We make striking mantel clocks and want our own movement in place of one that we buy in. We need a spring-driven pendulum movement that strikes the hours and half hours on two gong rods.

1. Owners wind weekly and sometimes forget. It must go and strike for 192 hours on one winding, with no more than 18 turns of the key a side.
2. Clear room in the case is 250 mm wide, centred on the hands, 220 mm high, and 95 mm deep from the tip of the hand shaft to the back door. Our 80 g bob, 40 mm across on its own hanger, swings in that room too.
3. It is screwed from behind to the front board, which is 8 mm thick with the dial. The dial has winding holes 74 mm apart, 29.7 mm below the hands' centre, and a rate hole 40.4 mm above it.
4. Our key fits 4 mm and 2 mm squares, which should end level with the dial. The minute hand has a 2.3 mm square hole, the hour hand a 5.5 mm round one.
5. Each blow sounds both gongs, one after the other. Seen from the back, the rods pass 92 mm right of the hands, 31 and 23.5 mm behind the board, with their tops 109 and 103 mm below the hands' centre. Hammer heads must lift at least 12 mm.
6. The owner corrects the rate from the dial, over at least 20 minutes a day in all.
7. Turning the clock over when it is moved must not upset the strike count.
8. A clockmaker must be able to let the springs down and strip the movement with hand tools. It lives in ordinary rooms, unsealed.
9. We need 20,000 a year, at a works cost under €45.
10. We have presses, lathes, gear cutting, milling, grinding, cold heading, wire forming, hardening, plating, die casting and plastics moulding. Suppliers nearby offer springs, fasteners, bearings, castings and sintered parts.

## Design

**Eight days from two springs**

The turns of the key come first. If the time side's great wheel turns once in 16 hours, 192 hours take 12 turns. On the strike side, twelve hours need 78 hour blows and 12 half-hour blows, 90 in all. One turn of that great wheel in 12 hours makes 16 turns in eight days. Both stay under 18.

A going barrel is the tidy way to house a spring. One for this strip would be about 57 mm across and would fit between the 74 mm winding centres. But it adds a drum and a lid on each side, and the €45 decides against it. I use open loop-end springs, hooked on the arbor and looped round a frame pillar. They spread as they run down, and the wide case should have room for that.

The strip is a stock size, 19 x 0.38 x 3,048 mm. Its torque falls by πEbt³/6L, about 36 N·mm a turn. A stock 19 x 0.45 x 2,438 strip falls by 74, so it would lose 1.2 N·m over the 16 strike turns where mine loses about 0.6. I estimate about 0.95 N·m fully wound, and 0.52 and 0.38 N·m left on the time and strike sides after 192 hours. I rate the winding work for 1.3 N·m, to leave room for a stronger replacement spring.

At 1.3 N·m the great wheel's teeth carry 1300/31.5 = 41 N. A 1.5 mm brass wheel of module 0.7 then sees about 125 MPa at a tooth's root. The spring hook takes 1300/4.2 = 310 N, about 100 MPa in shear through its 2 mm shank. The ratchet takes 160 N. The wheel's sheet must be half-hard, which yields near 350 MPa. The hook and the press fits have still to be proved at 1.3 N·m.

**A pendulum that fits the case**

A slow beat is kind to the train, but 120 beats a minute needs a 248 mm pendulum and the case is 220 mm high. At 154.3 beats it is 150 mm. The train gives this rate: the second wheel has 64 teeth and drives a 30-tooth centre wheel once an hour, then come 64:7, 42:7 and 42:7 to a 30-tooth escape wheel. That is 154.3 turns an hour at 60 beats each.

A recoil verge bent from strip is the cheapest escapement, but its rate follows the spring's torque closely. A full deadbeat gives a pendulum driven by a fading spring no restoring push. I take the middle way: a flat hardened verge with ground faces, whose locking faces push the wheel back by only 0.12° for each degree of swing.

A rating nut under the bob would mean opening the case. Instead a shaft from the dial turns an M3 x 0.5 screw through two small gears. The screw moves a slotted slide along the suspension spring, and only the spring below the slide bends. The slide travels 5.5 mm, which is 5.5/150/2 x 1440 = 26 minutes a day, or 2.4 for each turn of the key.

**Frame**

The great wheels are 64 mm across and reach 138 mm in all. Plates that wide would cost two thirds more brass than plates of 84 mm, so I let the wheels overhang. The plates are 84 x 121 x 1.5 mm brass, with windows and a small ear on top for the verge, 32 mm apart on four 5.5 mm steel pillars. The pillars' 4 mm spigots leave at least 0.7 mm of wall round an M2.5 thread. Cranked feet under the front pillar screws hold the plate 6.4 mm off the board, clear of screw heads. Pins in the back plate keep the opening coils off the second arbors and the hammer lifters.

**Counting the blows**

A rack and snail always strikes what the hands show, but needs a rack, a snail and a gathering piece. A count wheel is one stamping, pressed on the strike great wheel's bush, so cost decides again. Two snails on the centre arbor free the train a few minutes early. A second lever then holds it until the hour or half hour. A fly limits the speed.

The cam wheel turns once a blow, and its one pin moves two lifters in succession. The 1.5 mm hammer wires reach 126 and 129 mm from their stud to brass heads over the gongs. Gravity alone would seat the count and release levers only while the clock stands, so each has a light bronze return spring.

**Making 20,000**

I repeat pieces wherever I can: seven equal train arbors, six equal collets, four equal 7-leaf pinions. Most wheels are blanked with their crossings and cut in stacks, so each is flat and of one thickness. The plates are pierced and blanked, but their pivot holes are reamed in a jig, because the train's centres depend on them. Flat levers, ratchets, clicks and cams are stamped, and the ratchet's teeth are spaced wider than its sheet is thick.

Train arbors are headed from 42CrMo4 wire, hardened and ground, with a short taper that starts each press fit. Train pinions are cut from the same steel bought toughened, so no quench moves their reamed bores. Pillars, studs and rivets are headed in soft steel that will spread under a riveting tool. The minute stud is then threaded and slotted, and the hammer stud tapped and ground. Wire levers come off a bender, with straight lengths between the bends. Mainsprings, screws, dowel pins and the rod's rivet are bought.

**Putting it together**

Everything pressed on a train or lever arbor goes on first, in a fixture that sets level and angle. The motion work, pillars and feet go on the front plate. The time train, great wheels and strike work are laid in from the dial side inward. The winding arbors and clamped springs follow. The strike is phased, the back plate is lowered over the pivots and screwed down, and hammers, regulator, crutch and pendulum are fitted from outside.

**Check against the brief**

1. *Turns:* met, 12 and 16. *192 hours:* to be tested. The strike side is the tight one: 0.38 N·m/90 is 4.2 N·mm at the cam, and I expect 2.9 after friction. The hammers need about 1.0 on average but up to 3.6 for a moment, which the fly's momentum must bridge. Its energy has to be worked out first, also for the larger lift in point 5; if it falls short, the heads must be lighter. By my estimate the opening strike spring touches the warning wheel at about 219 hours.
2. *Room:* depth met at 83 mm of 95; the bob hangs 78 mm behind the shaft's tip, which leaves 17 mm for half its thickness. Height met at about 182 mm of 220, or 195 with the bob. Width is to be tested with run-down springs; I estimate that they reach 111 mm from the centre line, of 125.
3. *Board and dial:* met. The winding arbors stand 74 mm apart and 29.7 mm below the hands' centre, the rate shaft 40.4 mm above it, and the feet take wood screws from behind.
4. *Key and hands:* met, with 0.1 mm of play on each square and on the hour pipe. The squares end within 0.4 mm of the dial's face, end play included.
5. *Gongs in succession:* met; the heads' tips stand about 0.8 mm above the rods. *Lift of 12 mm:* missed on one hammer, and without margin on the other. The geometry gives 12.3 and 12.8 mm, but with play and the wires' give I expect 10.9 and 12.0. The near hammer's lift wire is bent to its setting at assembly. Before release, the hammer pin must also stand further out on the cam wheel, for about a fifth more lift (1.2 x 10.9 = 13.1 mm), and the lifters be reshaped so that it still lets one go before it meets the other. How far has to be worked out, the lift measured, and the strike side's 192 hours tested with the heavier load.
6. *Rate range:* met, 26 minutes a day.
7. *Turning over:* to be tested. The return springs give about 1 N·mm, by estimate twice the moment of the levers' weight.
8. *Service:* met. A tail on each click lets the spring down, and slotted screws hold the frame. Riveted studs with fixed heads would leave the minute and hour wheels and the hammers to be cleaned in place. So the minute stud is a slotted shoulder screw, M1.4 in the front plate, which the wheel's drag tightens. The hammer stud is riveted to its bracket, but an M2.5 screw in its free end keeps the hammers on. Pivots run in open holes with oil sinks. *Ordinary rooms, unsealed:* not shown; rust on the bright steel and wear in the pivot holes are to be tested.
9. *Cost:* not costed. The works cost against €45, and the machine and assembly hours for 20,000 a year, must be worked out before release. Open springs, narrow plates, the count wheel and repeated pieces serve it.

Some weak spots stay open. The hands may be set forward only, since a release snail turned back meets the lever with its step. The count falls out of step if the hands are moved on without letting the clock strike. The buyer has yet to be asked whether owners can be held to both rules. If not, the warning lever must yield to a snail turned back, and a rack and snail must replace the count wheel. The rate will drift as the time spring fades, and the amount must be measured. The hammer heads pass about 1 mm apart. The 0.1 mm of play that I give other shafts would let them touch: in a 7.8 mm hub it is 0.1/7.8 x 129 = 1.7 mm either way at the head. So the hubs are reamed and their stud is ground to leave 0.02 mm, which is 0.02/7.8 x 129 = 0.33 mm either way. That makes 0.66 mm for the two heads, and the hubs can close up by another 0.1 mm. The wires are set at assembly, so that the heads start from their full distance. The model doesn't yet have the further-out hammer pin or the reshaped lifters.

design.py (build123d, millimetres) builds the pieces and their assembly, and ends with product, the parts list, where each made piece names the folder of its shop programs. Its other words: bodies: what moves as one, the first standing still; joins: how the copies of a body hold; joints: a tree, each at 0 in the pose drawn; stops: copies that meet at the end of a range; loops: pins that close a linkage; couples: gears, screws, belts and cables; followers: pushed along until they touch; springs: their two ends; order: each copy with the way it comes from, and how far; show: about six seconds of the product at work; stands: false if it is held, hung or bolted down; mounted: what a wall, door or bench holds; along: threaded on before the wire is fixed; bends: pressed aside as the other moves; part_of: the larger machine; carries: the load of its use; yearly: how many are made in a year; spec: the ratings, loads, sizes and flows of such a product. Part 1 of 2:

FILE: design.py
from math import acos, asin, atan2, cos, degrees, dist, pi, radians, sin, sqrt, tan
from build123d import *

# Eight-day time-and-strike movement, upright, its back to the viewer. Places are (x, height) as seen from the back,
# angles run anticlockwise, and a level is the distance from the inner face of the front (dial) plate.


def polar(r, angle, about=(0, 0)):
    return (about[0] + r * cos(radians(angle)), about[1] + r * sin(radians(angle)))


def bearing(a, b):
    return degrees(atan2(b[1] - a[1], b[0] - a[0]))


def seen_from(origin, points, angle=0):
    """Places on the plate as points of a piece that pivots at origin, turned by angle."""
    return [(Vector(p) - Vector(origin)).rotate(Axis.Z, angle) for p in points]


def centres(wheel, pinion):
    return wheel[1] * (wheel[0] + pinion[0]) / 2


# Frame
PLATE, GAP, END_PLAY = 1.5, 32, 0.3
PLATE_HALF, PLATE_FOOT, PLATE_TOP, LEG, BAR_HALF = 42, 40, 161, 14.5, 7
CROSSBAR, WINDOW_TOP = (73, 87.7), 146.5
BACK = GAP + PLATE
PILLARS = [(-34.7, 43.6), (34.7, 43.6), (-36.3, 157.3), (15.5, 157.3)]
PILLAR_D, SPIGOT_HOLE, SCREW_D, SCREW_PITCH, SCREW_L, SCREW_HOLE, PILLAR_THREAD = 5.5, 4, 2.5, 0.45, 6, 2.9, 6.5
# Guard pins keep the opening mainsprings off the second arbors and, the last, off the hammer lifters
GUARDS, GUARD_D, GUARD_HOLE, STUD_THREAD, STUD_PITCH = [(-32, 109.4), (-1.8, 88.1), (31.9, 105.8), (-8.5, 76.3)], 3, 2.1, 1.4, 0.3
EAR = (-10.6, 112.5)
SPARE_HOLES = [(-36.6, 149.2, 1.6), (-30.2, 148.2, 1.8), (11.5, 153.2, 4), (33.8, 148.5, 4.5), (-33.4, 123.2, 1.8), (-4.6, 144.2, 1.5),
               (-3.4, 117.8, 3), (*EAR, 1.5), (0, 98.5, 2.6), (-7.5, 82.1, 3.6), (1.7, 76.1, 2), (37.8, 128.6, 3), (-33.5, 98.3, 1.2), (37, 50.3, 1.2)]
FOOT_T, FOOT_STEP, FOOT_REACH = 1.2, 4, 17

# Fits
TIGHT, KNURL = 0.02, 0.08  # over the hole's size on a ground seat, and on a seat before its knurl is raised
PLAY, PIVOT_PLAY, PUNCHED_PLAY, HUB_PLAY = 0.1, 0.05, 0.2, 0.02  # under the hole's size: on a shaft, on a ground pivot, in a punched hole, in a hammer hub
LEAD, OIL_SINK = 0.1, 1  # the taper that starts a ground seat, a side; an oil sink, over its hole's size
PIVOT_HOLE, SECOND_HOLE, WINDING_HOLE, WINDING_BACK_HOLE, PIPE_BORE, CENTRE_BORE = 1.5, 2, 5.5, 4.5, 3.6, 2.9
TRAIN_D, SECOND_D, CENTRE_D, LEVER_D, SEAT_D, BUSH_D, RATCHET_BORE, RIVET_HOLE, CLICK_HOLE = 2, 2.5, 3, 4, 4.4, 8, 6.5, 2.4, 3.6

MODULE, FINE, SHIFT, BACKLASH = 0.7, 0.5, 0.5, 0.08
GREAT, TIME_SECOND, TRAIN, STRIKE_SECOND, MINUTE, HOUR = [(n, MODULE, -SHIFT) for n in (90, 64, 42, 56, 30, 32)]
TIME_PINION, STRIKE_PINION, PINION, CENTRE_WHEEL, CANNON, MINUTE_PINION = [(n, MODULE, SHIFT) for n in (12, 8, 7, 30, 10, 8)]
STRIKE, FINE_PINION = (72, FINE, -SHIFT), (9, FINE, SHIFT)  # on a stock hob's module
REGULATOR_GEAR, REGULATOR_BACKLASH, REGULATOR_TIP = (10, MODULE, 0), 0.3, 4  # thin, short teeth that mesh at a right angle
GREAT_T, SECOND_T, WHEEL_T, LEAF, SECOND_LEAF, SEAT = 1.5, 1.2, 1, 3.5, 4.5, 1.2

# Arbors. One turn of the great wheel lasts 16 hours on the time side, and 12 hours (90 blows) on the strike side
TIME_AT, STRIKE_AT = (-37, 78.7), (37, 78.7)
TIME_SECOND_AT = polar(centres(GREAT, TIME_PINION), 82.6, TIME_AT)
THIRD_AT = polar(centres(TIME_SECOND, PINION), 105.5, TIME_SECOND_AT)
FOURTH_AT = polar(centres(TRAIN, PINION), 21, THIRD_AT)
ESCAPE_AT = polar(centres(TRAIN, PINION), 53, FOURTH_AT)
CENTRE_AT = (0, TIME_SECOND_AT[1] - sqrt(centres(TIME_SECOND, CENTRE_WHEEL) ** 2 - TIME_SECOND_AT[0] ** 2))
MINUTE_AT = polar(centres(MINUTE, CANNON), 110, CENTRE_AT)
STRIKE_SECOND_AT = polar(centres(GREAT, STRIKE_PINION), 88, STRIKE_AT)
CAM_AT = polar(centres(STRIKE_SECOND, PINION), 145.5, STRIKE_SECOND_AT)
WARNING_AT = polar(centres(STRIKE, FINE_PINION), 28, CAM_AT)
FLY_AT = polar(centres(STRIKE, FINE_PINION), 91, WARNING_AT)
COUNT_AT, LIFTING_AT, UPPER_AT, LOWER_AT, REGULATOR_AT = (4.2, 143.7), (-0.6, 138), (3, 91.3), (-0.4, 79.7), (0, 148.8)

# Levels
HOUR_LEVEL, COUNT_LEVEL, MINUTE_LEVEL, SECOND_LEVEL, FLY_LEVEL, FOURTH_LEVEL, GREAT_LEVEL = 0.65, 2, 2.4, 5.5, 4, 8.4, 8.5
CLICK_LEVEL, ESCAPE_LEVEL, SPRING_LEVEL, CRUTCH_LEVEL, CAM_WHEEL_LEVEL = 10.1, 11.4, 12.8, 20, 22.3
LIFTING_LEVEL, STOP_LEVEL, THIRD_LEVEL, WARNING_LEVEL = 25.8, 26.4, 28.2, 28.7
LIFT_WIRE_LEVEL, FINGER_LEVEL, CANNON_LEVEL, DISC_LEVEL = 12, 15, 2.15, 12.4
DIAL_LEVEL, HOUR_HAND_LEVEL, MINUTE_HAND_LEVEL = -16, -22, -24  # the key's squares end at the dial, and both hands pass in front of them

# Winding
SPRING_W, SPRING_T, SPRING_TURNS, DRUM_D, HOOK_D, HOOK_ANGLE = 19, 0.38, 35, 8, 2, 315  # stock loop-end spring 19 x 0.38 x 3048
CLOSE_PITCH, OPEN_PITCH, HOOK_ROOM = 0.41, 0.55, 0.8
HOOK_ROOT, HOOK_NECK, HOOK_HEAD, EYE_D, DISC_D, DISC_T = -1, 2.6, 3.6, 3.8, 40, 0.3
KEY_SQUARE, RATE_SQUARE, HAND_SQUARE = 4 - PLAY, 2 - PLAY, 2.3 - PLAY  # for a double-ended clock key, Swiss No. 7 and No. 00, and a minute hand
RATCHET_TEETH, RATCHET_R, RATCHET_ROOT, CLICK_R, CLICK_ANGLE, CLICK_WIRE = 14, 9, 7.3, 13.5, -52, 0.8
CLICK_BACK, CLICK_HEEL, ANCHOR_ANGLE, KEEPER_R, KEEPER_ANGLE = 12.5, 1, 144, 17.5, 216
CLICK_ANCHOR, CLICK_KEEPER = polar(CLICK_R, ANCHOR_ANGLE), polar(KEEPER_R, KEEPER_ANGLE)
CLICK_TOUCH = Vector(CLICK_BACK + CLICK_WIRE / 2, CLICK_HEEL, 2.35).rotate(Axis.Z, CLICK_ANGLE)

# Escapement: 30 teeth give 154.3 beats a minute, the rate of a 150 mm pendulum. The clock's bob hangs on the rod's hook
ESCAPE_TEETH, ESCAPE_R, ESCAPE_T, VERGE_DISTANCE, VERGE_ANGLE, VERGE_T = 30, 12, 0.6, 16.8, 19, 2
PALLET_SPAN, IMPULSE, TOOTH_TIP = 45, 3.5, 0.7  # degrees of the wheel: half the span, the impulse, a tooth's land
ESCAPING, LOCK, LOCK_FACE, RECOIL = 2.4, 0.8, 10, 0.12  # degrees of the verge: half the escaping arc, the lock, its face; the wheel's recoil for each
VERGE_AT = polar(VERGE_DISTANCE, VERGE_ANGLE, ESCAPE_AT)
SWING, OVERSWING, CHOPS_AT, ROD_LEVEL, LOOP_HEIGHT = 4, 2.5, (0, 165), 45.5, 105
SUSPENSION_T, SUSPENSION_W, SUSPENSION_DROP, ROD_FLAT, ROD_RIVET, CRUTCH_WIRE = 0.1, 3, 19, 5, 1, 1.2
HANGER_D, HANGER_L, RECESS_D, RECESS = 1, 4, 4.3, 0.4  # the suspension's cross pin lies in a recess of the top shelf

# Regulator
BRACKET_T, SHELVES, SCREW_LEVEL, SLIDE_T, RATE_THREAD, RATE_PITCH = 1.2, (154.9, 170), 38.9, 3, 3, 0.5
SLIT, SLIT_FROM = 0.12, 4.5  # sawn, and pinched onto the suspension spring
GUIDE_W, GUIDE_ENDS, TONGUE_L = 9.4, (160.2, 168.7), 1.1  # the bracket's window, in which the slide's tongue runs
SLIDE_BACK, HANGER_HEIGHT = BACK + BRACKET_T + PIVOT_PLAY - SCREW_LEVEL, SHELVES[1] + BRACKET_T - RECESS + HANGER_D / 2
RATE_WIRE, RATE_SPRING_D, RATE_SPRING_FREE = 0.45, 5.4, 13  # takes the shake out of slide and screw
RATE_SPRING_L = CHOPS_AT[1] - SLIDE_T / 2 - SHELVES[0] - BRACKET_T
BRACKET_SCREWS, BRACKET_SCREW_L, COLLAR = [(-7.5, 149.7), (7.5, 149.7)], 4, 1.1
RATE_GEAR_T, RATE_HUB = 1, 2

WIRE, BEND, K_FACTOR, FLAT_T, FLAT_W = 1.5, 2.25, 0.38, 0.4, 1.96  # a flattened end is 0.4 x 1.96 of the wire
BLOWS, BLOWS_DONE, RUN, LOCK_ANGLE = 90, 10, 60.5, 93.5  # blows in twelve hours and since 12:30, the cam's turn since its notch, the warning pin at the stop
PIN_D, HAMMER_PIN_R, WARNING_PIN_R = 1.5, 8, 10.6
COUNT_T, COUNT_R, BLADE_ANGLE, BLADE_L, COUNT_LIFT = 0.8, 31, 51, 6, 4
CAM_R, CAM_T, NOTCH_ANGLE, LEVER_T, RELEASE_BASE, RELEASE_TOP = 8, 1.5, 67, 1.2, 3, 5.8
LIFT_L, LIFT_W = 14, 2.4  # the lift lever frees the train five to six minutes before the strike
LUG_ANGLE, LUG_W = 135, 2  # on the warning lever, for its return spring
FLY_T, FLY_HALF, FLY_WIDTH, FLY_WING = 0.4, 15, 7, 18
FLY_PINION_LEVEL, FLY_WIRE, FLY_SPRING_D, FLY_SPRING_FREE = WARNING_LEVEL - 0.8, 0.3, 3, 32  # the fly slips when the train is stopped
FLY_SPRING_L = FLY_PINION_LEVEL - FLY_LEVEL - FLY_T

# Hammers
HAMMER_AT, REST_AT, TAIL_AT = (-34.7, 17.6), (-20, 17.6), (0.7, 50)
BRACKET_STEP, HUB_D, HUB_L, HUB_SOCKET, REST_D, HEAD_D, HEAD_L, HEAD_SOCKET, TIP_D, TIP_L, TIP_SUNK = 6, 13, 7.8, 3.5, 10, 7.5, 14.5, 5.5, 5.5, 3, 2
BRACKET_LEVEL = BACK - BRACKET_STEP
HAMMER_LEVELS = [BRACKET_LEVEL - (HUB_L + PLAY) * k + HUB_L / 2 for k in (1, 2)]
HEADS_AT = [(94, 8.35), (90.8, 14.4)]

# Turned and headed pieces: where each starts, and its steps as (diameter, length)
BODY = GAP - END_PLAY


def pivoted(d, hole):
    return END_PLAY / 2 - 1.6, [(hole - PIVOT_PLAY, 1.6), (d + TIGHT, BODY), (hole - PIVOT_PLAY, 1.6)]


TRAIN_ARBOR, SECOND_ARBOR, LEVER_ARBOR = pivoted(TRAIN_D, PIVOT_HOLE), pivoted(SECOND_D, SECOND_HOLE), pivoted(LEVER_D, PIVOT_HOLE)
PILLAR = -1.3, [(SPIGOT_HOLE + KNURL, 1.3), (PILLAR_D, GAP), (SPIGOT_HOLE - PLAY, 1.3)]
WINDING_SQUARE_L, HAND_SQUARE_L, RATE_SQUARE_L, HAND_PIN, HAND_PIN_AT = 10, 6, 6, 1, 1.6
WINDING_ARBOR = DIAL_LEVEL, [(WINDING_HOLE - PLAY, CLICK_LEVEL - DIAL_LEVEL), (RATCHET_BORE + KNURL, GREAT_T), (10, DISC_LEVEL - CLICK_LEVEL - GREAT_T),
                             (DRUM_D, GAP - END_PLAY / 2 - DISC_LEVEL), (WINDING_BACK_HOLE - PLAY, 3)]
SPRING_HOOK = HOOK_ROOT, [(HOOK_D + KNURL, DRUM_D / 2 - HOOK_ROOT), (HOOK_NECK, 0.45), (HOOK_HEAD, 0.3)]
# The cannon pinion and the release cam are each pressed against a shoulder
CENTRE_ARBOR = MINUTE_HAND_LEVEL - HAND_SQUARE_L, [(PIPE_BORE - PLAY, CANNON_LEVEL - MINUTE_HAND_LEVEL + HAND_SQUARE_L), (CENTRE_D + TIGHT, 3.2),
                                                   (CENTRE_BORE - PLAY, LIFTING_LEVEL - CANNON_LEVEL - 3.2), (TRAIN_D + TIGHT, GAP - END_PLAY / 2 - LIFTING_LEVEL),
                                                   (PIVOT_HOLE - PIVOT_PLAY, 1.6)]
SEATS, CENTRE_SEATS = [1], [1, 3]  # the steps of an arbor on which pieces are pressed
REGULATOR_SHAFT = DIAL_LEVEL, [(CENTRE_D - PLAY, GAP - END_PLAY / 2 - DIAL_LEVEL), (TRAIN_D + TIGHT, 6)]
REGULATOR_SCREW = -4.5, [(TRAIN_D + TIGHT, 4.5), (RATE_THREAD, 15.5)]
COLLET = -2, [(6.5, 2), (SEAT_D + KNURL, SEAT)]
GREAT_BUSH = END_PLAY / 2, [(BUSH_D + KNURL, 2.25), (11, 6.1), (BUSH_D + KNURL, GREAT_T)]
HOUR_PIPE = HOUR_HAND_LEVEL, [(WINDING_HOLE - PLAY, END_PLAY / 2 - HOUR_HAND_LEVEL), (7.5, 0.5), (WINDING_HOLE + KNURL, 1.35)]
HAMMER_HUB, HAMMER_HEAD = (-HUB_L / 2, [(HUB_D, HUB_L)]), (-HEAD_L / 2, [(HEAD_D, HEAD_L)])
MINUTE_STUD = -4.8, [(4.5, 1), (SECOND_D - PLAY, 3.8), (STUD_THREAD, PLATE + 0.5)]  # a shoulder screw
# Riveted pieces: the steps, the last of which passes through the sheet, and the head that is set on it (diameter, height)
GUARD_PIN = (-17, [(GUARD_D, 17), (GUARD_HOLE - PLAY, PLATE)]), (3.8, 0.8)
CLICK_RIVET = (-2.2, [(5.2, 0.5), (CLICK_HOLE - PUNCHED_PLAY, 1.7), (RIVET_HOLE - PLAY, GREAT_T)]), (3.6, 0.7)
WARNING_PIN = (-3.5, [(PIN_D, 3), (2.8, 0.5), (PIN_D - PLAY, WHEEL_T)]), (2.4, 0.5)
HAMMER_STUD = (-16, [(LEVER_D - HUB_PLAY, 16), (GUARD_HOLE - PLAY, PLATE)]), (3, 0.6)
REST_STUD = (-14.5, [(REST_D, 14.5), (CENTRE_D - PLAY, PLATE)]), (5, 0.8)
FRICTION_WIRE, FRICTION_D, FRICTION_FREE = 0.7, 5.2, 24
FRICTION_L = LIFTING_LEVEL - SECOND_LEVEL - SECOND_T

# Centre lines of the wires
KINK = polar(CAM_R + WIRE / 2 + BEND - BEND / sin(radians(55)), NOTCH_ANGLE, CAM_AT)
SHOULDER = polar(8, NOTCH_ANGLE + 55, KINK)
COUNT_ANGLE = bearing(COUNT_AT, SHOULDER)
COUNT_PATH = FilletPolyline([polar(-2.2, COUNT_ANGLE), *seen_from(COUNT_AT, [SHOULDER, KINK, polar(7, NOTCH_ANGLE - 55, KINK), (40, 123.3)]),
                             *seen_from(COUNT_AT, [polar(COUNT_R + r, BLADE_ANGLE, STRIKE_AT) for r in (7, -4)], COUNT_LIFT)], radius=BEND)
STOP_FACE = polar(WIRE / 2 + PIN_D / 2, LOCK_ANGLE - 90, polar(WARNING_PIN_R, LOCK_ANGLE, WARNING_AT))
STOP_HOOK = seen_from(COUNT_AT, [polar(r, LOCK_ANGLE, STOP_FACE) for r in (3.8, -0.5)], COUNT_LIFT)
STOP_ANGLE = bearing((0, 0), tuple(STOP_HOOK[0]))
STOP_PATH = FilletPolyline([polar(-2.2, STOP_ANGLE), *STOP_HOOK], radius=BEND)
# At rest the upper finger's tail lies on the middle guard pin, and the lower finger on the upper arbor
UPPER_ANGLE, LOWER_ANGLE = bearing(GUARDS[1], UPPER_AT) - degrees(asin((GUARD_D + WIRE) / 2 / dist(GUARDS[1], UPPER_AT))), 35
DETENT_X = UPPER_AT[0] + (LEVER_D + WIRE) / 2 + TIGHT
UPPER_FINGER_PATH = FilletPolyline([polar(-6.5, UPPER_ANGLE), polar(6.5, UPPER_ANGLE), *seen_from(UPPER_AT, [(13.5, 104.5), (25.2, 122.6)])], radius=BEND)
LOWER_FINGER_PATH = FilletPolyline([polar(-2.2, LOWER_ANGLE), polar((DETENT_X - LOWER_AT[0]) / cos(radians(LOWER_ANGLE)), LOWER_ANGLE),
                                    *seen_from(LOWER_AT, [(DETENT_X, 98), (15.5, 118.9)])], radius=BEND)
UPPER_WIRE_PATH, LOWER_WIRE_PATH = [FilletPolyline([polar(-2.2, angle - 90), polar(leg, angle - 90), *seen_from(pivot, [(2.1, 45.5), (8.6, 48.8)])], radius=BEND)
                                    for pivot, angle, leg in ((UPPER_AT, UPPER_ANGLE, 9), (LOWER_AT, LOWER_ANGLE, 6))]
RETURN_WIRE, RETURN_R, RETURN_PITCH, RETURN_HOOK, RETURN_ABOVE = 0.4, 2.5, 0.6, 5.5, 1.3


def return_path(pivot, lever_angle, post=GUARDS[1], post_d=GUARD_D, hand=1, r=RETURN_R, lever=WIRE):
    """From a leg that bears on a post, round the arbor, to a hook that presses the lever anticlockwise (hand 1) or clockwise; the lever lies at z = 0."""
    aside = r + (post_d + RETURN_WIRE) / 2
    leg = bearing(pivot, post) + hand * degrees(asin(aside / dist(pivot, post)))
    arm = lever_angle - hand * degrees(asin((lever + RETURN_WIRE) / 2 / RETURN_HOOK) + asin(r / RETURN_HOOK))
    height = RETURN_PITCH * (3 + (hand * (leg - arm) - 180) % 360 / 360)
    coil = Pos(0, 0, RETURN_ABOVE + height) * Rot(0, 0, leg - hand * 90) * Rot(180, 0, 0) * Helix(RETURN_PITCH, height, r, lefthand=hand < 0).edge()
    knee = coil @ 1 + polar(sqrt(RETURN_HOOK ** 2 - r ** 2), arm)
    heel = knee - Vector(0, 0, RETURN_ABOVE + 0.7 * lever)
    hook = FilletPolyline(coil @ 1, knee, heel, heel + polar(2, lever_angle + hand * 90), radius=0.8)
    return Wire([Line(coil @ 0 + polar(sqrt(dist(pivot, post) ** 2 - aside ** 2) + 2.5, leg), coil @ 0).edge(), coil, *hook.edges()])


UPPER_RETURN_PATH, LOWER_RETURN_PATH = return_path(UPPER_AT, UPPER_ANGLE - 90), return_path(LOWER_AT, LOWER_ANGLE)
COUNT_RETURN_PATH = return_path(COUNT_AT, STOP_ANGLE, PILLARS[3], PILLAR_D, -1)
LIFTING_RETURN_PATH = return_path(LIFTING_AT, LUG_ANGLE, REGULATOR_AT, CENTRE_D - PLAY, -1, 1.5, LUG_W)
HUMP = (REST_D + WIRE) / 2
HUMP_ANGLE = 90 - degrees(acos(HUMP / (REST_AT[0] - HAMMER_AT[0])))
HUMP_X = REST_AT[0] + HUMP
HUMP_TOP, KNEE = (HUMP_X, HAMMER_AT[1] + (HUMP_X - HAMMER_AT[0]) * tan(radians(HUMP_ANGLE))), (HUMP_X, 12.8)
NEAR_PATH, FAR_PATH = [FilletPolyline([polar(HUB_D / 2 - HUB_SOCKET + 0.2, HUMP_ANGLE), *seen_from(HAMMER_AT, [HUMP_TOP, KNEE, polar(1.5, bearing(KNEE, head), head)])],
                                      radius=[HUMP, BEND]) for head in HEADS_AT]
TAIL_PATH = FilletPolyline([(0, HUB_D / 2 - HUB_SOCKET + 0.2), *seen_from(HAMMER_AT, [(HAMMER_AT[0], 34), (-2.5, 37.4), TAIL_AT, (*TAIL_AT, -5.5)])], radius=[BEND, 5, BEND])
# The click spring stands in a hole, bears on a second rivet under its head, and runs on past the click's heel
KEPT, CLICK_RUN = polar(KEEPER_R - (CLICK_HOLE - PUNCHED_PLAY + CLICK_WIRE) / 2, KEEPER_ANGLE), Vector(polar(1, CLICK_ANGLE + 86))
CLICK_SPRING_PATH = FilletPolyline([(*CLICK_ANCHOR, -0.3), (*CLICK_ANCHOR, 2.75), (*polar(9, KEEPER_ANGLE - 90, KEPT), 2.75), (*polar(8, KEEPER_ANGLE + 90, KEPT), CLICK_TOUCH.Z),
                                    CLICK_TOUCH - 8 * CLICK_RUN, CLICK_TOUCH + 5 * CLICK_RUN], radius=[1.6, 9, 9, 9])
ROD_OFFSET = (SUSPENSION_T + FLAT_T * WIRE) / 2
ROD_PATH = Line((0, 2, 0), (0, -96, 0)) + TangentArc((0, -96, 0), (0, -96, 2 * BEND), tangent=(0, -1, 0)) + Line((0, -96, 2 * BEND), (0, -90, 2 * BEND))
LOOP_X = ROD_OFFSET - (CHOPS_AT[1] - LOOP_HEIGHT) * tan(radians(SWING))
LOOP_R, CRUTCH_TOP = (WIRE + CRUTCH_WIRE) / 2 + PLAY, (9.5, 180)

CRUTCH_ANGLE = bearing(VERGE_AT, CRUTCH_TOP)
LOOP = seen_from(VERGE_AT, [(LOOP_X + side * LOOP_R, LOOP_HEIGHT, ROD_LEVEL + h) for side, h in ((1, -6), (1, 5), (-1, 5), (-1, -3))])
CRUTCH_PATH = (FilletPolyline([(*polar(-2.2, CRUTCH_ANGLE), CRUTCH_LEVEL), *seen_from(VERGE_AT, [(*CRUTCH_TOP, CRUTCH_LEVEL), (*CRUTCH_TOP, ROD_LEVEL + 1),
                               (1.8, LOOP_HEIGHT, ROD_LEVEL - 6)]), *LOOP[:2]], radius=LOOP_R)
               + TangentArc(LOOP[1:3], tangent=(0, 0, 1)) + Line(LOOP[2:]))

# Features that many pieces share

def profile(turned, seats=(), edge=0.15):
    """The outline (radius, z) of a stepped piece, both ends chamfered; the steps in seats rise from a thinner neighbour by a taper."""
    z, steps, points = turned[0], turned[1], []
    for k, (d, length) in enumerate(steps):
        r, end = d / 2, z + length
        points += [(r - LEAD, z), (r, z + 4 * LEAD)] if k in seats and steps[k - 1][0] < d else [(r, z)]
        points += [(r, end - 4 * LEAD), (r - LEAD, end)] if k in seats and steps[k + 1][0] < d else [(r, end)]
        z = end
    (r0, z0), (r1, z1) = points[0], points[-1]
    return [(r0 - edge, z0), (r0, z0 + edge), *points[1:-1], (r1, z1 - edge), (r1 - edge, z1)]


def stepped(turned, bore=0, seats=()):
    outline = profile(turned, seats)
    with BuildPart() as part:
        with BuildSketch(Plane.XZ):
            Polygon((bore / 2, outline[0][1]), *outline, (bore / 2, outline[-1][1]), align=None)
        revolve(axis=Axis.Z)
    return part.part


def riveted(turned, head):
    (d, height), shank = head, turned[1][-1][0]
    top = turned[0] + sum(length for _, length in turned[1])
    with BuildPart() as part:
        with BuildSketch(Plane.XZ):
            with BuildLine():
                Polyline((0, top + height), (0, turned[0]), *profile(turned)[:-2], (shank / 2, top), (d / 2, top))
                TangentArc((0, top + height), (d / 2, top), tangent=(1, 0))
            make_face()
        revolve(axis=Axis.Z)
    return part.part


def squared(turned, side, length, seats=()):
    """An arbor with a square for a key or a hand at its front end."""
    with BuildPart() as part:
        add(stepped(turned, seats=seats))
        with BuildSketch(Plane.XY.offset(turned[0])):
            Rectangle(3 * side, 3 * side)
            Rectangle(side, side, mode=Mode.SUBTRACT)
        extrude(amount=length, mode=Mode.SUBTRACT)
    return part.part


def cross_hole(level, angle, d, start=-5):
    """A hole across a round piece, from the radius start outward."""
    return Rot(0, 0, angle) * Pos(start, 0, level) * Rot(0, 90, 0) * Cylinder(d / 2, 10, align=(Align.CENTER, Align.CENTER, Align.MIN), mode=Mode.PRIVATE)


def drilled(part, *holes):
    with BuildPart() as piece:
        add(part)
        for hole in holes:
            add(cross_hole(*hole), mode=Mode.SUBTRACT)
    return piece.part


def tip_radius(gear):
    teeth, module, shift = gear
    return REGULATOR_TIP if gear == REGULATOR_GEAR else module * (teeth / 2 + 1 + min(shift, 0.3))


def toothed(gear, backlash=BACKLASH):
    """Involute teeth of 20 degrees, the first on the x axis."""
    teeth, module, shift = gear
    pitch, tip, angle = module * teeth / 2, tip_radius(gear), radians(20)
    base, root = pitch * cos(angle), pitch - module * (1.25 - shift)

    def half(r):
        roll = acos(min(1, base / r))
        return degrees((module * (pi / 2 + 2 * shift * tan(angle)) - backlash) / (2 * pitch) + tan(angle) - angle - tan(roll) + roll)

    start = max(base, root + 0.2)
    with BuildLine() as tooth:
        for side in (1, -1):
            flank = ThreePointArc([polar(r, side * half(r)) for r in (start, (start + tip) / 2, tip)])
            Line(polar(root, side * half(root)), flank @ 0)
        ThreePointArc(polar(tip, -half(tip)), (tip, 0), polar(tip, half(tip)))
        Line(polar(root, half(root)), polar(root, 360 / teeth - half(root)))
    return Face(Wire([place * edge for place in PolarLocations(0, teeth) for edge in tooth.edges()]))


def rounded(corners, radius):
    """A closed outline; a corner's third number is a radius of its own."""
    with BuildSketch() as outline:
        Polygon([c[:2] for c in corners], align=None)
        for x, y, *own in corners:
            if (*own, radius)[0]:
                fillet(outline.vertices().sort_by_distance((x, y, 0))[0], (*own, radius)[0])
    return outline.sketch


def crossings(hub, rim, spoke, count=5):
    """The windows between a wheel's spokes, the first spoke on the x axis."""
    with BuildSketch() as windows:
        Circle(rim)
        Circle(hub, mode=Mode.SUBTRACT)
        with PolarLocations(0, count):
            Rectangle(rim + 1, spoke, align=(Align.MIN, Align.CENTER), mode=Mode.SUBTRACT)
        fillet(windows.vertices(), 0.7)
    return windows.sketch


def blanked(outline, thickness, bore, windows=None, holes=()):
    with BuildPart() as part:
        with BuildSketch():
            add(outline)
            Circle(bore / 2, mode=Mode.SUBTRACT)
            if windows:
                add(crossings(*windows), mode=Mode.SUBTRACT)
            for x, y, d in holes:
                with Locations((x, y)):
                    Circle(d / 2, mode=Mode.SUBTRACT)
        extrude(amount=thickness)
    return part.part


def pinion(gear, length, bore, hub=0, backlash=BACKLASH):
    with BuildPart() as part:
        extrude(toothed(gear, backlash), length, dir=(0, 0, 1))
        if hub:
            with BuildSketch(Plane.XY.offset(length)):
                Circle((SEAT_D + KNURL) / 2)
            extrude(amount=hub)
        Hole(bore / 2)
    return part.part


def wire(path, d=WIRE):
    with BuildPart() as part:
        with BuildSketch(Plane(path @ 0, z_dir=path % 0)):
            Circle(d / 2)
        sweep(path=path)
    return part.part


def coiled(outer, d, length):
    """The room that a coil spring takes when fitted."""
    with BuildPart() as part:
        Cylinder(outer / 2, length, align=(Align.CENTER, Align.CENTER, Align.MIN))
        Hole(outer / 2 - d)
    return part.part


def flattened(part, end, length):
    """Hammers a wire's end flat: end is a plane at the tip, its z along the wire and its x through the flat."""
    with BuildPart() as piece:
        add(part)
        with BuildSketch(end.offset(-0.1)):
            Circle(WIRE)
        extrude(amount=length + 1.2 * WIRE + 0.1, mode=Mode.SUBTRACT)
        with BuildSketch(end, end.offset(length)):
            Rectangle(FLAT_T * WIRE, FLAT_W * WIRE)
        with BuildSketch(end.offset(length + 1.2 * WIRE)):
            Circle(WIRE / 2)
        loft(ruled=True)
    return piece.part


def allowance(t):
    """The flat length of a right-angle bend whose inner radius is one thickness."""
    return pi / 2 * t * (1 + K_FACTOR)


def folded(flat, t, bends):
    """Sheet with right-angle bends, the outermost first: (middle of the root, direction of the flange, width, length, 1 up or -1 down)."""
    with BuildPart() as sheet:
        extrude(flat, t, dir=(0, 0, 1))
        for root, direction, width, length, up in bends:
            place, hinge = Pos(*root) * Rot(0, 0, direction - 90), Axis((0, 0, t / 2 + up * 1.5 * t), (up, 0, 0))
            zone = Box(width, length, 80, align=(Align.CENTER, Align.MIN, Align.CENTER), mode=Mode.PRIVATE)
            beyond = place.inverse() * sheet.part & zone
            knuckles = [Solid.revolve(face, 90, hinge) for face in beyond.faces().filter_by(Axis.Y).group_by(Axis.Y)[0]]
            flange = (Pos(0, -allowance(t)) * beyond & zone).rotate(hinge, 90)
            add(place * zone, mode=Mode.SUBTRACT)
            add([place * solid for solid in (*knuckles, flange)])
    return sheet.part


def crank(t, y, step):
    """The two bends of a step that begins at y and goes down."""
    return [((0, y - allowance(t) - step + 3 * t), -90, 80, 80, 1), ((0, y), -90, 80, 80, -1)]


def crank_extra(t, step):
    """How much longer the flat is than the stepped piece."""
    return 2 * allowance(t) + step - 6 * t


# Frame

PIVOTS = ([(*p, PIVOT_HOLE) for p in (THIRD_AT, FOURTH_AT, ESCAPE_AT, VERGE_AT, CAM_AT, WARNING_AT, FLY_AT, COUNT_AT, LIFTING_AT, UPPER_AT, LOWER_AT)]
          + [(*p, SECOND_HOLE) for p in (TIME_SECOND_AT, STRIKE_SECOND_AT)])
BACK_BEARINGS = PIVOTS + [(*CENTRE_AT, PIVOT_HOLE), (*REGULATOR_AT, TRAIN_D + PLAY), (*TIME_AT, WINDING_BACK_HOLE), (*STRIKE_AT, WINDING_BACK_HOLE)]
FRONT_BEARINGS = PIVOTS + [(*REGULATOR_AT, CENTRE_D)] + [(*p, WINDING_HOLE) for p in (CENTRE_AT, TIME_AT, STRIKE_AT)]
BACK_SINKS = [hole for hole in BACK_BEARINGS if hole[:2] != REGULATOR_AT]


def ear(root, tip, centre, radius):
    """The corners of an ear that reaches from the upright edge x = root to x = tip."""
    return [(root, centre - radius), (tip, centre - radius, radius - 0.1), (tip, centre + radius, radius - 0.1), (root, centre + radius)]


def plate(holes):
    inner, (x, y), sill = PLATE_HALF - LEG, VERGE_AT, CROSSBAR[1]
    leg = [(inner, CROSSBAR[0]), (inner, PLATE_FOOT), (PLATE_HALF, PLATE_FOOT), (PLATE_HALF, PLATE_TOP, 2)]
    top_ear = [(x + 3, PLATE_TOP), (x + 3, y + 3, 2.9), (x - 3, y + 3, 2.9), (x - 3, PLATE_TOP)]
    x, y = FOURTH_AT[0] + 3.4, FOURTH_AT[1] - 3.4
    time_window = [(-inner, sill), (-BAR_HALF, sill), *ear(-BAR_HALF, EAR[0] - 4.2, EAR[1], 4.2), (-BAR_HALF, WINDOW_TOP), (x, WINDOW_TOP), (x, y, 3.4), (-inner, y)]
    strike_window = [(BAR_HALF, sill), (inner, sill), *ear(inner, CAM_AT[0] - 3.6, CAM_AT[1], 3.6), (inner, WINDOW_TOP), (BAR_HALF, WINDOW_TOP)]
    with BuildPart() as part:
        with BuildSketch():
            add(rounded(leg + top_ear + [(-c[0], *c[1:]) for c in leg[::-1]], 1.2))
            add([rounded(time_window, 1.2), rounded(strike_window, 1.2)], mode=Mode.SUBTRACT)
            for x, y, d in holes + [(*p, SPIGOT_HOLE) for p in PILLARS]:
                with Locations((x, y)):
                    Circle(d / 2, mode=Mode.SUBTRACT)
        extrude(amount=PLATE)
    return part.part


def make_front_plate():
    with BuildPart() as part:  # the back plate's outline
        add(plate(FRONT_BEARINGS + [(*MINUTE_AT, STUD_THREAD)]))
        for x, y, d in PIVOTS:
            with Locations(Pos(x, y) * Rot(180, 0, 0)):
                CounterSinkHole(d / 2, (d + OIL_SINK) / 2, counter_sink_angle=90)
    return part.part


def make_back_plate():
    with BuildPart() as part:
        add(plate(BACK_BEARINGS + SPARE_HOLES + [(*p, GUARD_HOLE) for p in GUARDS] + [(*p, SCREW_D) for p in BRACKET_SCREWS]))
        with BuildSketch(), Locations((34.5, 121.1)):  # sight hole at the warning lever
            SlotOverall(6, 3.2, rotation=90)
        extrude(amount=PLATE, mode=Mode.SUBTRACT)
        with BuildSketch(), Locations(BRACKET_SCREWS):  # drawn collars lengthen the threads
            Circle((SCREW_D + PLATE) / 2)
            Circle(SCREW_D / 2, mode=Mode.SUBTRACT)
        extrude(amount=-COLLAR)
        for x, y, d in BACK_SINKS:
            with Locations((x, y, PLATE)):
                CounterSinkHole(d / 2, (d + OIL_SINK) / 2, counter_sink_angle=90)
    return part.part


def make_pillar():
    with BuildPart() as part:
        add(stepped(PILLAR))
        with Locations((0, 0, PILLAR[0]), (0, 0, GAP - PILLAR[0])):
            Cylinder(SCREW_D / 2, 2 * PILLAR_THREAD, mode=Mode.SUBTRACT)
    return part.part


def make_screw(length=SCREW_L):
    with BuildPart() as part:  # ISO 1580 slotted pan head
        Cylinder(2.5, 1.5, align=(Align.CENTER, Align.CENTER, Align.MIN))
        fillet(part.edges().sort_by(Axis.Z)[-1], 1)
        Cylinder(SCREW_D / 2, length, align=(Align.CENTER, Align.CENTER, Align.MAX))
        with Locations((0, 0, 1.5)):
            Box(6, 0.7, 1.4, mode=Mode.SUBTRACT)
    return part.part


def make_bracket_screw():
    return make_screw(BRACKET_SCREW_L)


FOOT_BENDS = crank(FOOT_T, -5, FOOT_STEP + FOOT_T)


def foot_flat():
    length = FOOT_REACH - 3 + crank_extra(FOOT_T, FOOT_STEP + FOOT_T)
    with BuildSketch() as flat:
        with Locations((0, -length / 2)):
            SlotCenterToCenter(length, 8, rotation=90)
        Circle(SCREW_HOLE / 2, mode=Mode.SUBTRACT)
        with Locations((0, -length)):
            Circle(1.7, mode=Mode.SUBTRACT)  # for a 3 mm wood screw into the case
    return flat.sketch


def make_foot():
    return folded(foot_flat(), FOOT_T, FOOT_BENDS)


def make_guard_pin():
    return riveted(*GUARD_PIN)


# Springs and winding

def make_mainspring():
    """Coils lie close on the left and open on the right; the outer end runs to a loop round the pillar."""
    r, loop_r = (DRUM_D + SPRING_T) / 2, PILLAR_D / 2 + 0.25
    loop = (0, -Vector(*seen_from(TIME_AT, PILLARS[:1])).length)
    crossing = [-r, r] + [x for k in range(1, SPRING_TURNS + 1) for x in (-r - CLOSE_PITCH * k, r + HOOK_ROOM + OPEN_PITCH * k)][:-1]
    with BuildPart() as part:
        with BuildSketch():
            with BuildLine():
                ends = []
                for side in (SPRING_T / 2, -SPRING_T / 2):
                    points = [(x + side * (1 if x > 0 else -1), 0) for x in crossing]
                    for a, b in zip(points, points[1:]):
                        TangentArc(a, b, tangent=(0, a[0]))
                    ends.append((points[0], TangentArc(points[-1], polar(loop_r + SPRING_T / 2 + side * 0.9, 195, loop), tangent=(0, -1)) @ 1))
                for pair in zip(*ends):
                    Line(pair)
            make_face()
            with Locations(loop):
                Circle(loop_r + SPRING_T)
                Circle(loop_r, mode=Mode.SUBTRACT)
        extrude(amount=SPRING_W)
        with Locations(Rot(0, 0, HOOK_ANGLE + 7) * Pos(r - 0.3, 0, SPRING_W / 2) * Rot(0, 90, 0)):  # eye, drawn in under the hook's head
            Cylinder(EYE_D / 2, 1.2, mode=Mode.SUBTRACT)
    return part.part


def make_winding_arbor():
    return drilled(squared(WINDING_ARBOR, KEY_SQUARE, WINDING_SQUARE_L), (SPRING_LEVEL + SPRING_W / 2, HOOK_ANGLE, HOOK_D, HOOK_ROOT - 0.3))


def dowel(d, length):
    with BuildPart() as part:  # ISO 2338
        Cylinder(d / 2, length, align=(Align.CENTER, Align.CENTER, Align.MIN))
        chamfer(part.edges().filter_by(GeomType.CIRCLE), d / 10)
    return part.part


def make_spring_hook():
    return stepped(SPRING_HOOK)


def make_spring_disc():
    return blanked(Circle(DISC_D / 2), DISC_T, DRUM_D + PUNCHED_PLAY)  # keeps the coils off the click work


def make_great_wheel():
    return blanked(toothed(GREAT), GREAT_T, BUSH_D, (10, 27.3, 5), [(CLICK_R, 0, RIVET_HOLE), (*CLICK_KEEPER, RIVET_HOLE), (*CLICK_ANCHOR, CLICK_WIRE)])


def make_great_bush():
    return stepped(GREAT_BUSH, WINDING_HOLE)


def make_ratchet():
    pitch = 360 / RATCHET_TEETH
    tooth = [(RATCHET_ROOT, 0), (RATCHET_ROOT, 2), (RATCHET_R, pitch - 2.5), (RATCHET_R, pitch)]
    return blanked(Polygon([polar(r, a + k * pitch) for k in range(RATCHET_TEETH) for r, a in tooth], align=None), GREAT_T, RATCHET_BORE)


def make_click():
    """Its tail, beyond the rivet, is pressed in to let the mainspring down."""
    pivot = polar(CLICK_R, -CLICK_ANGLE)
    corners = [(RATCHET_ROOT + 0.05, 0), (CLICK_BACK - 1, 0), (CLICK_BACK, CLICK_HEEL), (CLICK_BACK, 6), (11, pivot[1]), (8.4, 17.5), (6.1, 17), (6.5, 8.8), (8.6, 3.2)]
    with BuildSketch() as outline:
        Polygon(seen_from(pivot, corners, CLICK_ANGLE), align=None)
        Circle(3.1)
    return blanked(outline.sketch, GREAT_T, CLICK_HOLE)


def make_click_rivet():
    return riveted(*CLICK_RIVET)


def make_click_spring():
    return wire(CLICK_SPRING_PATH, CLICK_WIRE)


# Trains

def make_train_arbor():
    return stepped(TRAIN_ARBOR, seats=SEATS)


def make_second_arbor():
    return stepped(SECOND_ARBOR, seats=SEATS)


def make_collet():
    return stepped(COLLET, TRAIN_D)


def make_pinion():
    return pinion(PINION, LEAF, TRAIN_D)


def make_fine_pinion():
    return pinion(FINE_PINION, LEAF, TRAIN_D)


def make_time_second_pinion():
    return pinion(TIME_PINION, SECOND_LEAF, SECOND_D, SEAT)


def make_strike_second_pinion():
    return pinion(STRIKE_PINION, SECOND_LEAF, SECOND_D, SEAT)


def make_time_second_wheel():
    return blanked(toothed(TIME_SECOND), SECOND_T, SEAT_D, (6, 18.8, 2.8))


def make_train_wheel():
    return blanked(toothed(TRAIN), WHEEL_T, SEAT_D, (4.8, 11.6, 2))


def make_strike_second_wheel():
    return blanked(toothed(STRIKE_SECOND), SECOND_T, SEAT_D, (5.5, 16.4, 2.8))


def make_cam_wheel():
    return blanked(toothed(STRIKE), WHEEL_T, SEAT_D, (5.5, 15, 3), [(HAMMER_PIN_R, 0, PIN_D - TIGHT)])


def make_warning_wheel():
    return blanked(toothed(STRIKE), WHEEL_T, SEAT_D, (5.5, 15, 3), [(WARNING_PIN_R, 0, PIN_D)])


def make_hammer_pin():
    return dowel(PIN_D, 10)


def make_warning_pin():
    return riveted(*WARNING_PIN)


FLY_BENDS = [(polar(side, 0, (side * FLY_HALF / 2, -side * FLY_WIDTH / 2)), -90 * side, FLY_HALF + 2, FLY_WING + 1, 1) for side in (1, -1)]


def fly_flat():
    with BuildSketch() as flat:
        Rectangle(2 * FLY_HALF, FLY_WIDTH - 1)
        Circle(FLY_WIDTH / 2)
        with PolarLocations(0, 2), Locations((FLY_HALF, 0)):
            Rectangle(FLY_HALF - 4, FLY_WIDTH / 2 + FLY_WING, align=Align.MAX)
        Circle((TRAIN_D + PUNCHED_PLAY) / 2, mode=Mode.SUBTRACT)
    return flat.sketch


def make_fly():
    return folded(fly_flat(), FLY_T, FLY_BENDS)


def make_fly_spring():
    return coiled(FLY_SPRING_D, FLY_WIRE, FLY_SPRING_L)

# Escapement and pendulum

def escape_tooth():
    """A tip and the round-bottomed gap ahead of it; the teeth lean forward, so that only their tips touch the pallets."""
    with BuildLine() as tooth:
        Line(polar(ESCAPE_R, -TOOTH_TIP), (ESCAPE_R, 0))
        FilletPolyline((ESCAPE_R, 0), polar(ESCAPE_R - 3.7, -2), polar(ESCAPE_R, 360 / ESCAPE_TEETH - TOOTH_TIP), radius=0.55)
    return tooth.wire()


def make_escape_wheel():
    edges = escape_tooth().edges()
    return blanked(Face(Wire([place * edge for place in PolarLocations(0, ESCAPE_TEETH) for edge in edges])), ESCAPE_T, SEAT_D, (4, 8.2, 1.5))


def on_verge(r, angle, swing=0):
    """A place about the escape wheel as a point of the verge."""
    return seen_from((VERGE_DISTANCE, 0), [polar(r, angle)], -swing)[0]

def pallet(side, stock=0):
    """The entry (-1) or exit (1) pallet: the corner that a tooth drops off, the end of the impulse face, the end of the locking face."""
    landing, swing = side * PALLET_SPAN - IMPULSE / 2, ESCAPING - LOCK
    drop, corner, heel = (on_verge(ESCAPE_R, landing + IMPULSE, -side * ESCAPING), on_verge(ESCAPE_R, landing, side * swing),
                          on_verge(ESCAPE_R, landing - RECOIL * LOCK_FACE, side * (swing + LOCK_FACE)))
    impulse, lock = [(b - a).normalized().rotate(Axis.Z, -90) * stock for a, b in ((drop, corner), (corner, heel))]
    return [drop + 1.1 * impulse, corner + 0.55 * (impulse + lock), heel + lock]


def make_verge(stock=0):
    with BuildSketch() as outline:
        Polygon(*pallet(-1, stock), on_verge(17.6, -44), on_verge(19, 0), on_verge(17.6, 40), on_verge(15, 52), *pallet(1, stock),
                on_verge(15, 30), on_verge(14, 0), on_verge(14.4, -38), align=None)
        Circle(4)
    return blanked(outline.sketch, VERGE_T, LEVER_D)


def make_verge_arbor():
    return drilled(stepped(LEVER_ARBOR, seats=SEATS), (CRUTCH_LEVEL, 0, CRUTCH_WIRE))


def make_crutch():
    return wire(CRUTCH_PATH, CRUTCH_WIRE)


def make_suspension_spring():
    head = HANGER_HEIGHT - CHOPS_AT[1]
    with BuildPart() as part:
        with BuildSketch():
            with Locations((0, head + 2.4)):
                Rectangle(SUSPENSION_W, head + SUSPENSION_DROP + 4.4, align=(Align.CENTER, Align.MAX))
            for y, d in ((head, HANGER_D - TIGHT), (-SUSPENSION_DROP, ROD_RIVET)):
                with Locations((0, y)):
                    Circle(d / 2, mode=Mode.SUBTRACT)
        extrude(amount=SUSPENSION_T)
    return part.part


def make_suspension_pin():
    return dowel(HANGER_D, HANGER_L)


def make_pendulum_rod():
    return drilled(flattened(wire(ROD_PATH), Plane(ROD_PATH @ 0, (1, 0, 0), (0, -1, 0)), ROD_FLAT), (0, 0, ROD_RIVET))


def make_rod_rivet():
    grip = 2 * ROD_OFFSET
    with BuildPart() as part:
        Cylinder(ROD_RIVET / 2, grip, align=(Align.CENTER, Align.CENTER, Align.MAX))
        for face in (Plane.XY, Plane((0, 0, -grip), z_dir=(0, 0, -1))):
            with Locations(face):
                Cone(0.87 * ROD_RIVET, 0.3 * ROD_RIVET, 0.6 * ROD_RIVET, align=(Align.CENTER, Align.CENTER, Align.MIN))
    return part.part


# Regulator

SHELF_ROOTS = [height - BRACKET_T - REGULATOR_AT[1] for height in SHELVES]
REGULATOR_BENDS = [((0, SHELF_ROOTS[1]), 90, 20, 20, 1), ((0, SHELF_ROOTS[0]), 90, 7, 10, 1)]
SHELF_HOLES = [TRAIN_D + PLAY, RATE_THREAD + PLAY]


def on_shelf(k, level):
    """Where a level on the lower (0) or upper (1) shelf lies in the flat."""
    return SHELF_ROOTS[k] + allowance(BRACKET_T) + level - BACK - 2 * BRACKET_T


def regulator_flat():
    with BuildSketch() as flat:
        half = [(4.3, -4.2), (5.5, -2.6), (10.7, -2.6), (10.7, 3.5), (8.4, 5.5), (8.4, 10), (6.8, 11.5),
                (6.8, on_shelf(1, 42.5)), (3.1, on_shelf(1, 42.5)), (3.1, on_shelf(1, 48.5))]
        Polygon(half + [(-x, y) for x, y in half[::-1]], align=None)
        with Locations((0, -3)):
            SlotCenterToCenter(6, 2.6, rotation=90, mode=Mode.SUBTRACT)
        fillet([v for v in flat.vertices() if abs(v.X) > 2], 0.6)
        with Locations((0, GUIDE_ENDS[0] - REGULATOR_AT[1])):
            Rectangle(GUIDE_W, GUIDE_ENDS[1] - GUIDE_ENDS[0], align=(Align.CENTER, Align.MIN), mode=Mode.SUBTRACT)
        with Locations((0, SHELF_ROOTS[0] - 0.8)):  # the window, out of which the lower shelf is bent
            Rectangle(8, on_shelf(1, 36.1) - SHELF_ROOTS[0] + 0.8, align=(Align.CENTER, Align.MIN), mode=Mode.SUBTRACT)
            Rectangle(5.6, on_shelf(0, 41.8) - SHELF_ROOTS[0] + 0.8, align=(Align.CENTER, Align.MIN))
        fillet([v for v in flat.vertices() if abs(v.X) < 3 and abs(v.Y - on_shelf(0, 41.8)) < 0.1], 0.6)
        with Locations((0, on_shelf(1, ROD_LEVEL - SUSPENSION_W / 2 - 0.3))):  # open to the rear, so that the suspension unhooks
            Rectangle(2, 10, align=(Align.CENTER, Align.MIN), mode=Mode.SUBTRACT)
        with Locations(seen_from(REGULATOR_AT, BRACKET_SCREWS)):
            Circle(SCREW_HOLE / 2, mode=Mode.SUBTRACT)
    return flat.sketch


def make_regulator_bracket():
    with BuildPart() as part:
        add(folded(regulator_flat(), BRACKET_T, REGULATOR_BENDS))
        for height, d in zip(SHELVES, SHELF_HOLES):
            with Locations(Pos(0, height - REGULATOR_AT[1], SCREW_LEVEL - BACK) * Rot(90, 0, 0)):
                Cylinder(d / 2, 3 * BRACKET_T, mode=Mode.SUBTRACT)
        with Locations(Pos(0, SHELVES[1] + BRACKET_T - REGULATOR_AT[1], ROD_LEVEL - BACK) * Rot(-90, 0, 0)):
            Hole(RECESS_D / 2, RECESS)
    return part.part


def slide_blank():
    half = [(7.5, SLIDE_BACK - TONGUE_L), (7.5, 3.4), (2.5, 3.4), (2.5, 9.2)]
    with BuildSketch() as outline:
        Polygon(half + [(-x, y) for x, y in half[::-1]], align=None)
        fillet(outline.vertices(), 1)
    return blanked(outline.sketch, SLIDE_T, RATE_THREAD)


def make_regulator_slide(slit=SLIT):
    with BuildPart() as part:
        add(slide_blank())
        with BuildSketch(), Locations((0, SLIDE_BACK)):  # a square tongue, between shoulders that lie against the bracket
            Rectangle(20, 2, align=(Align.CENTER, Align.MAX))
            Rectangle(GUIDE_W - PLAY, 4, mode=Mode.SUBTRACT)
        extrude(amount=SLIDE_T, mode=Mode.SUBTRACT)
        with Locations((0, SLIT_FROM)):
            Box(slit, 10, 10, align=(Align.CENTER, Align.MIN, Align.CENTER), mode=Mode.SUBTRACT)
    return part.part


def make_regulator_spring():
    return coiled(RATE_SPRING_D, RATE_WIRE, RATE_SPRING_L)


def make_regulator_screw():
    return stepped(REGULATOR_SCREW)


def make_regulator_gear():
    return pinion(REGULATOR_GEAR, RATE_GEAR_T, TRAIN_D, RATE_HUB, REGULATOR_BACKLASH)


def make_regulator_shaft():
    return squared(REGULATOR_SHAFT, RATE_SQUARE, RATE_SQUARE_L)


# Motion work

def make_centre_arbor():
    return drilled(squared(CENTRE_ARBOR, HAND_SQUARE, HAND_SQUARE_L, CENTRE_SEATS), (CENTRE_ARBOR[0] + HAND_PIN_AT, 0, HAND_PIN))


def make_centre_wheel():
    return blanked(toothed(CENTRE_WHEEL), SECOND_T, CENTRE_BORE)


def make_friction_spring():
    return coiled(FRICTION_D, FRICTION_WIRE, FRICTION_L)


def make_release_cam():
    with BuildSketch() as outline:  # two snails, for the hour and the half hour
        with BuildLine():
            for a in (0, 180):
                CenterArc((0, 0), RELEASE_BASE, a - 70, 70)
                ThreePointArc(polar(RELEASE_BASE, a - 70), polar((RELEASE_BASE + RELEASE_TOP) / 2 - 0.2, a - 130), polar(RELEASE_TOP, a - 180))
                Line(polar(RELEASE_BASE, a), polar(RELEASE_TOP, a))
        make_face()
    return blanked(outline.sketch, CAM_T, TRAIN_D)


CANNON_L, MINUTE_LEAF = SECOND_LEVEL - CANNON_LEVEL, 2.2


def make_cannon_pinion():
    return pinion(CANNON, CANNON_L, CENTRE_D)


def make_minute_wheel():
    return blanked(toothed(MINUTE), WHEEL_T, SEAT_D, (4, 7.6, 1.8, 4))


def make_minute_pinion():
    return pinion(MINUTE_PINION, MINUTE_LEAF, SECOND_D, SEAT)


def make_minute_stud():
    with BuildPart() as part:
        add(stepped(MINUTE_STUD))
        with Locations((0, 0, MINUTE_STUD[0])):
            Box(6, 0.6, 1, mode=Mode.SUBTRACT)
    return part.part


def make_hour_wheel():
    return blanked(toothed(HOUR), SECOND_T, WINDING_HOLE, (4.6, 8.3, 1.8, 4))


def make_hour_pipe():
    return stepped(HOUR_PIPE, PIPE_BORE)


# Strike work

def make_count_wheel():
    """A notch for each blow, deep after an hour's last blow and after the half hour."""
    pitch, notch = 360 / BLOWS, 2.7
    deep = {(hour * (hour + 1) // 2 + hour - 1 + half) % BLOWS for hour in range(1, 13) for half in (0, 1)}
    points = []
    for n in range(BLOWS, 0, -1):
        floor = COUNT_R - (4 if n % BLOWS in deep else 1)
        for side in (-1, 1):
            wall = [polar(r, side * notch / 2 - n * pitch) for r in (floor, COUNT_R)]
            points += wall[:1] if {n % BLOWS, (n - side) % BLOWS} <= deep else wall[::side]
    return blanked(Polygon(points, align=None), COUNT_T, BUSH_D, (9, 23, 4.5))  # fast with the great wheel


def make_cam():
    with BuildSketch() as outline:
        Circle(CAM_R)
        with Locations((CAM_R + 5.1, 0)):
            Circle(7, mode=Mode.SUBTRACT)
        fillet([v for v in outline.vertices() if abs(v.Y) > 1], 1.5)
    return blanked(outline.sketch, CAM_T, TRAIN_D)


def make_count_arbor():
    return drilled(stepped(LEVER_ARBOR), (COUNT_LEVEL, COUNT_ANGLE, WIRE), (STOP_LEVEL, STOP_ANGLE, WIRE))


def make_count_lever():
    return flattened(wire(COUNT_PATH), Plane(COUNT_PATH @ 1, (COUNT_PATH % 1).cross(Vector(0, 0, 1)), -(COUNT_PATH % 1)), BLADE_L)


def make_stop_lever():
    return wire(STOP_PATH)


def make_warning_lever():
    """One arm rides on the release cam, the other rises into the warning pin's path."""
    x, y = CENTRE_AT
    corners = [(1.6, 138.4), (17, 120), (21, 118), (28.3, 118.3), polar(12.2, 235, WARNING_AT), polar(11.9, 246.5, WARNING_AT), (31.2, 111.3), (21, 112),
               (16, 114.3), (8.8, 121.8), (8.8, y - 3.6), (x + RELEASE_BASE, y - 0.6), (x + RELEASE_BASE, y), (6.3, y), (6.3, 124.5), (-2.8, 137)]
    with BuildSketch() as outline:
        Polygon(seen_from(LIFTING_AT, corners[::-1]), align=None)
        fillet([v for v in outline.vertices() if v.Y < -15 and v.X > 8], 0.8)
        Circle(3)
        Rectangle(RETURN_HOOK + 1.5, LUG_W, LUG_ANGLE, align=(Align.MIN, Align.CENTER))
    return blanked(outline.sketch, LEVER_T, TRAIN_D)


def make_lift_lever():
    with BuildSketch() as outline:  # raises the count lever
        with Locations((LIFT_L / 2, 0)):
            SlotCenterToCenter(LIFT_L, LIFT_W)
        Circle(3)
    return blanked(outline.sketch, CAM_T, TRAIN_D)


def make_count_return_spring():
    return wire(COUNT_RETURN_PATH, RETURN_WIRE)


def make_lifting_return_spring():
    return wire(LIFTING_RETURN_PATH, RETURN_WIRE)


def make_lifter_arbor():
    return drilled(stepped(LEVER_ARBOR), (FINGER_LEVEL, 0, WIRE), (LIFT_WIRE_LEVEL, 90, WIRE))


def make_upper_finger():
    return wire(UPPER_FINGER_PATH)


def make_lower_finger():
    return wire(LOWER_FINGER_PATH)
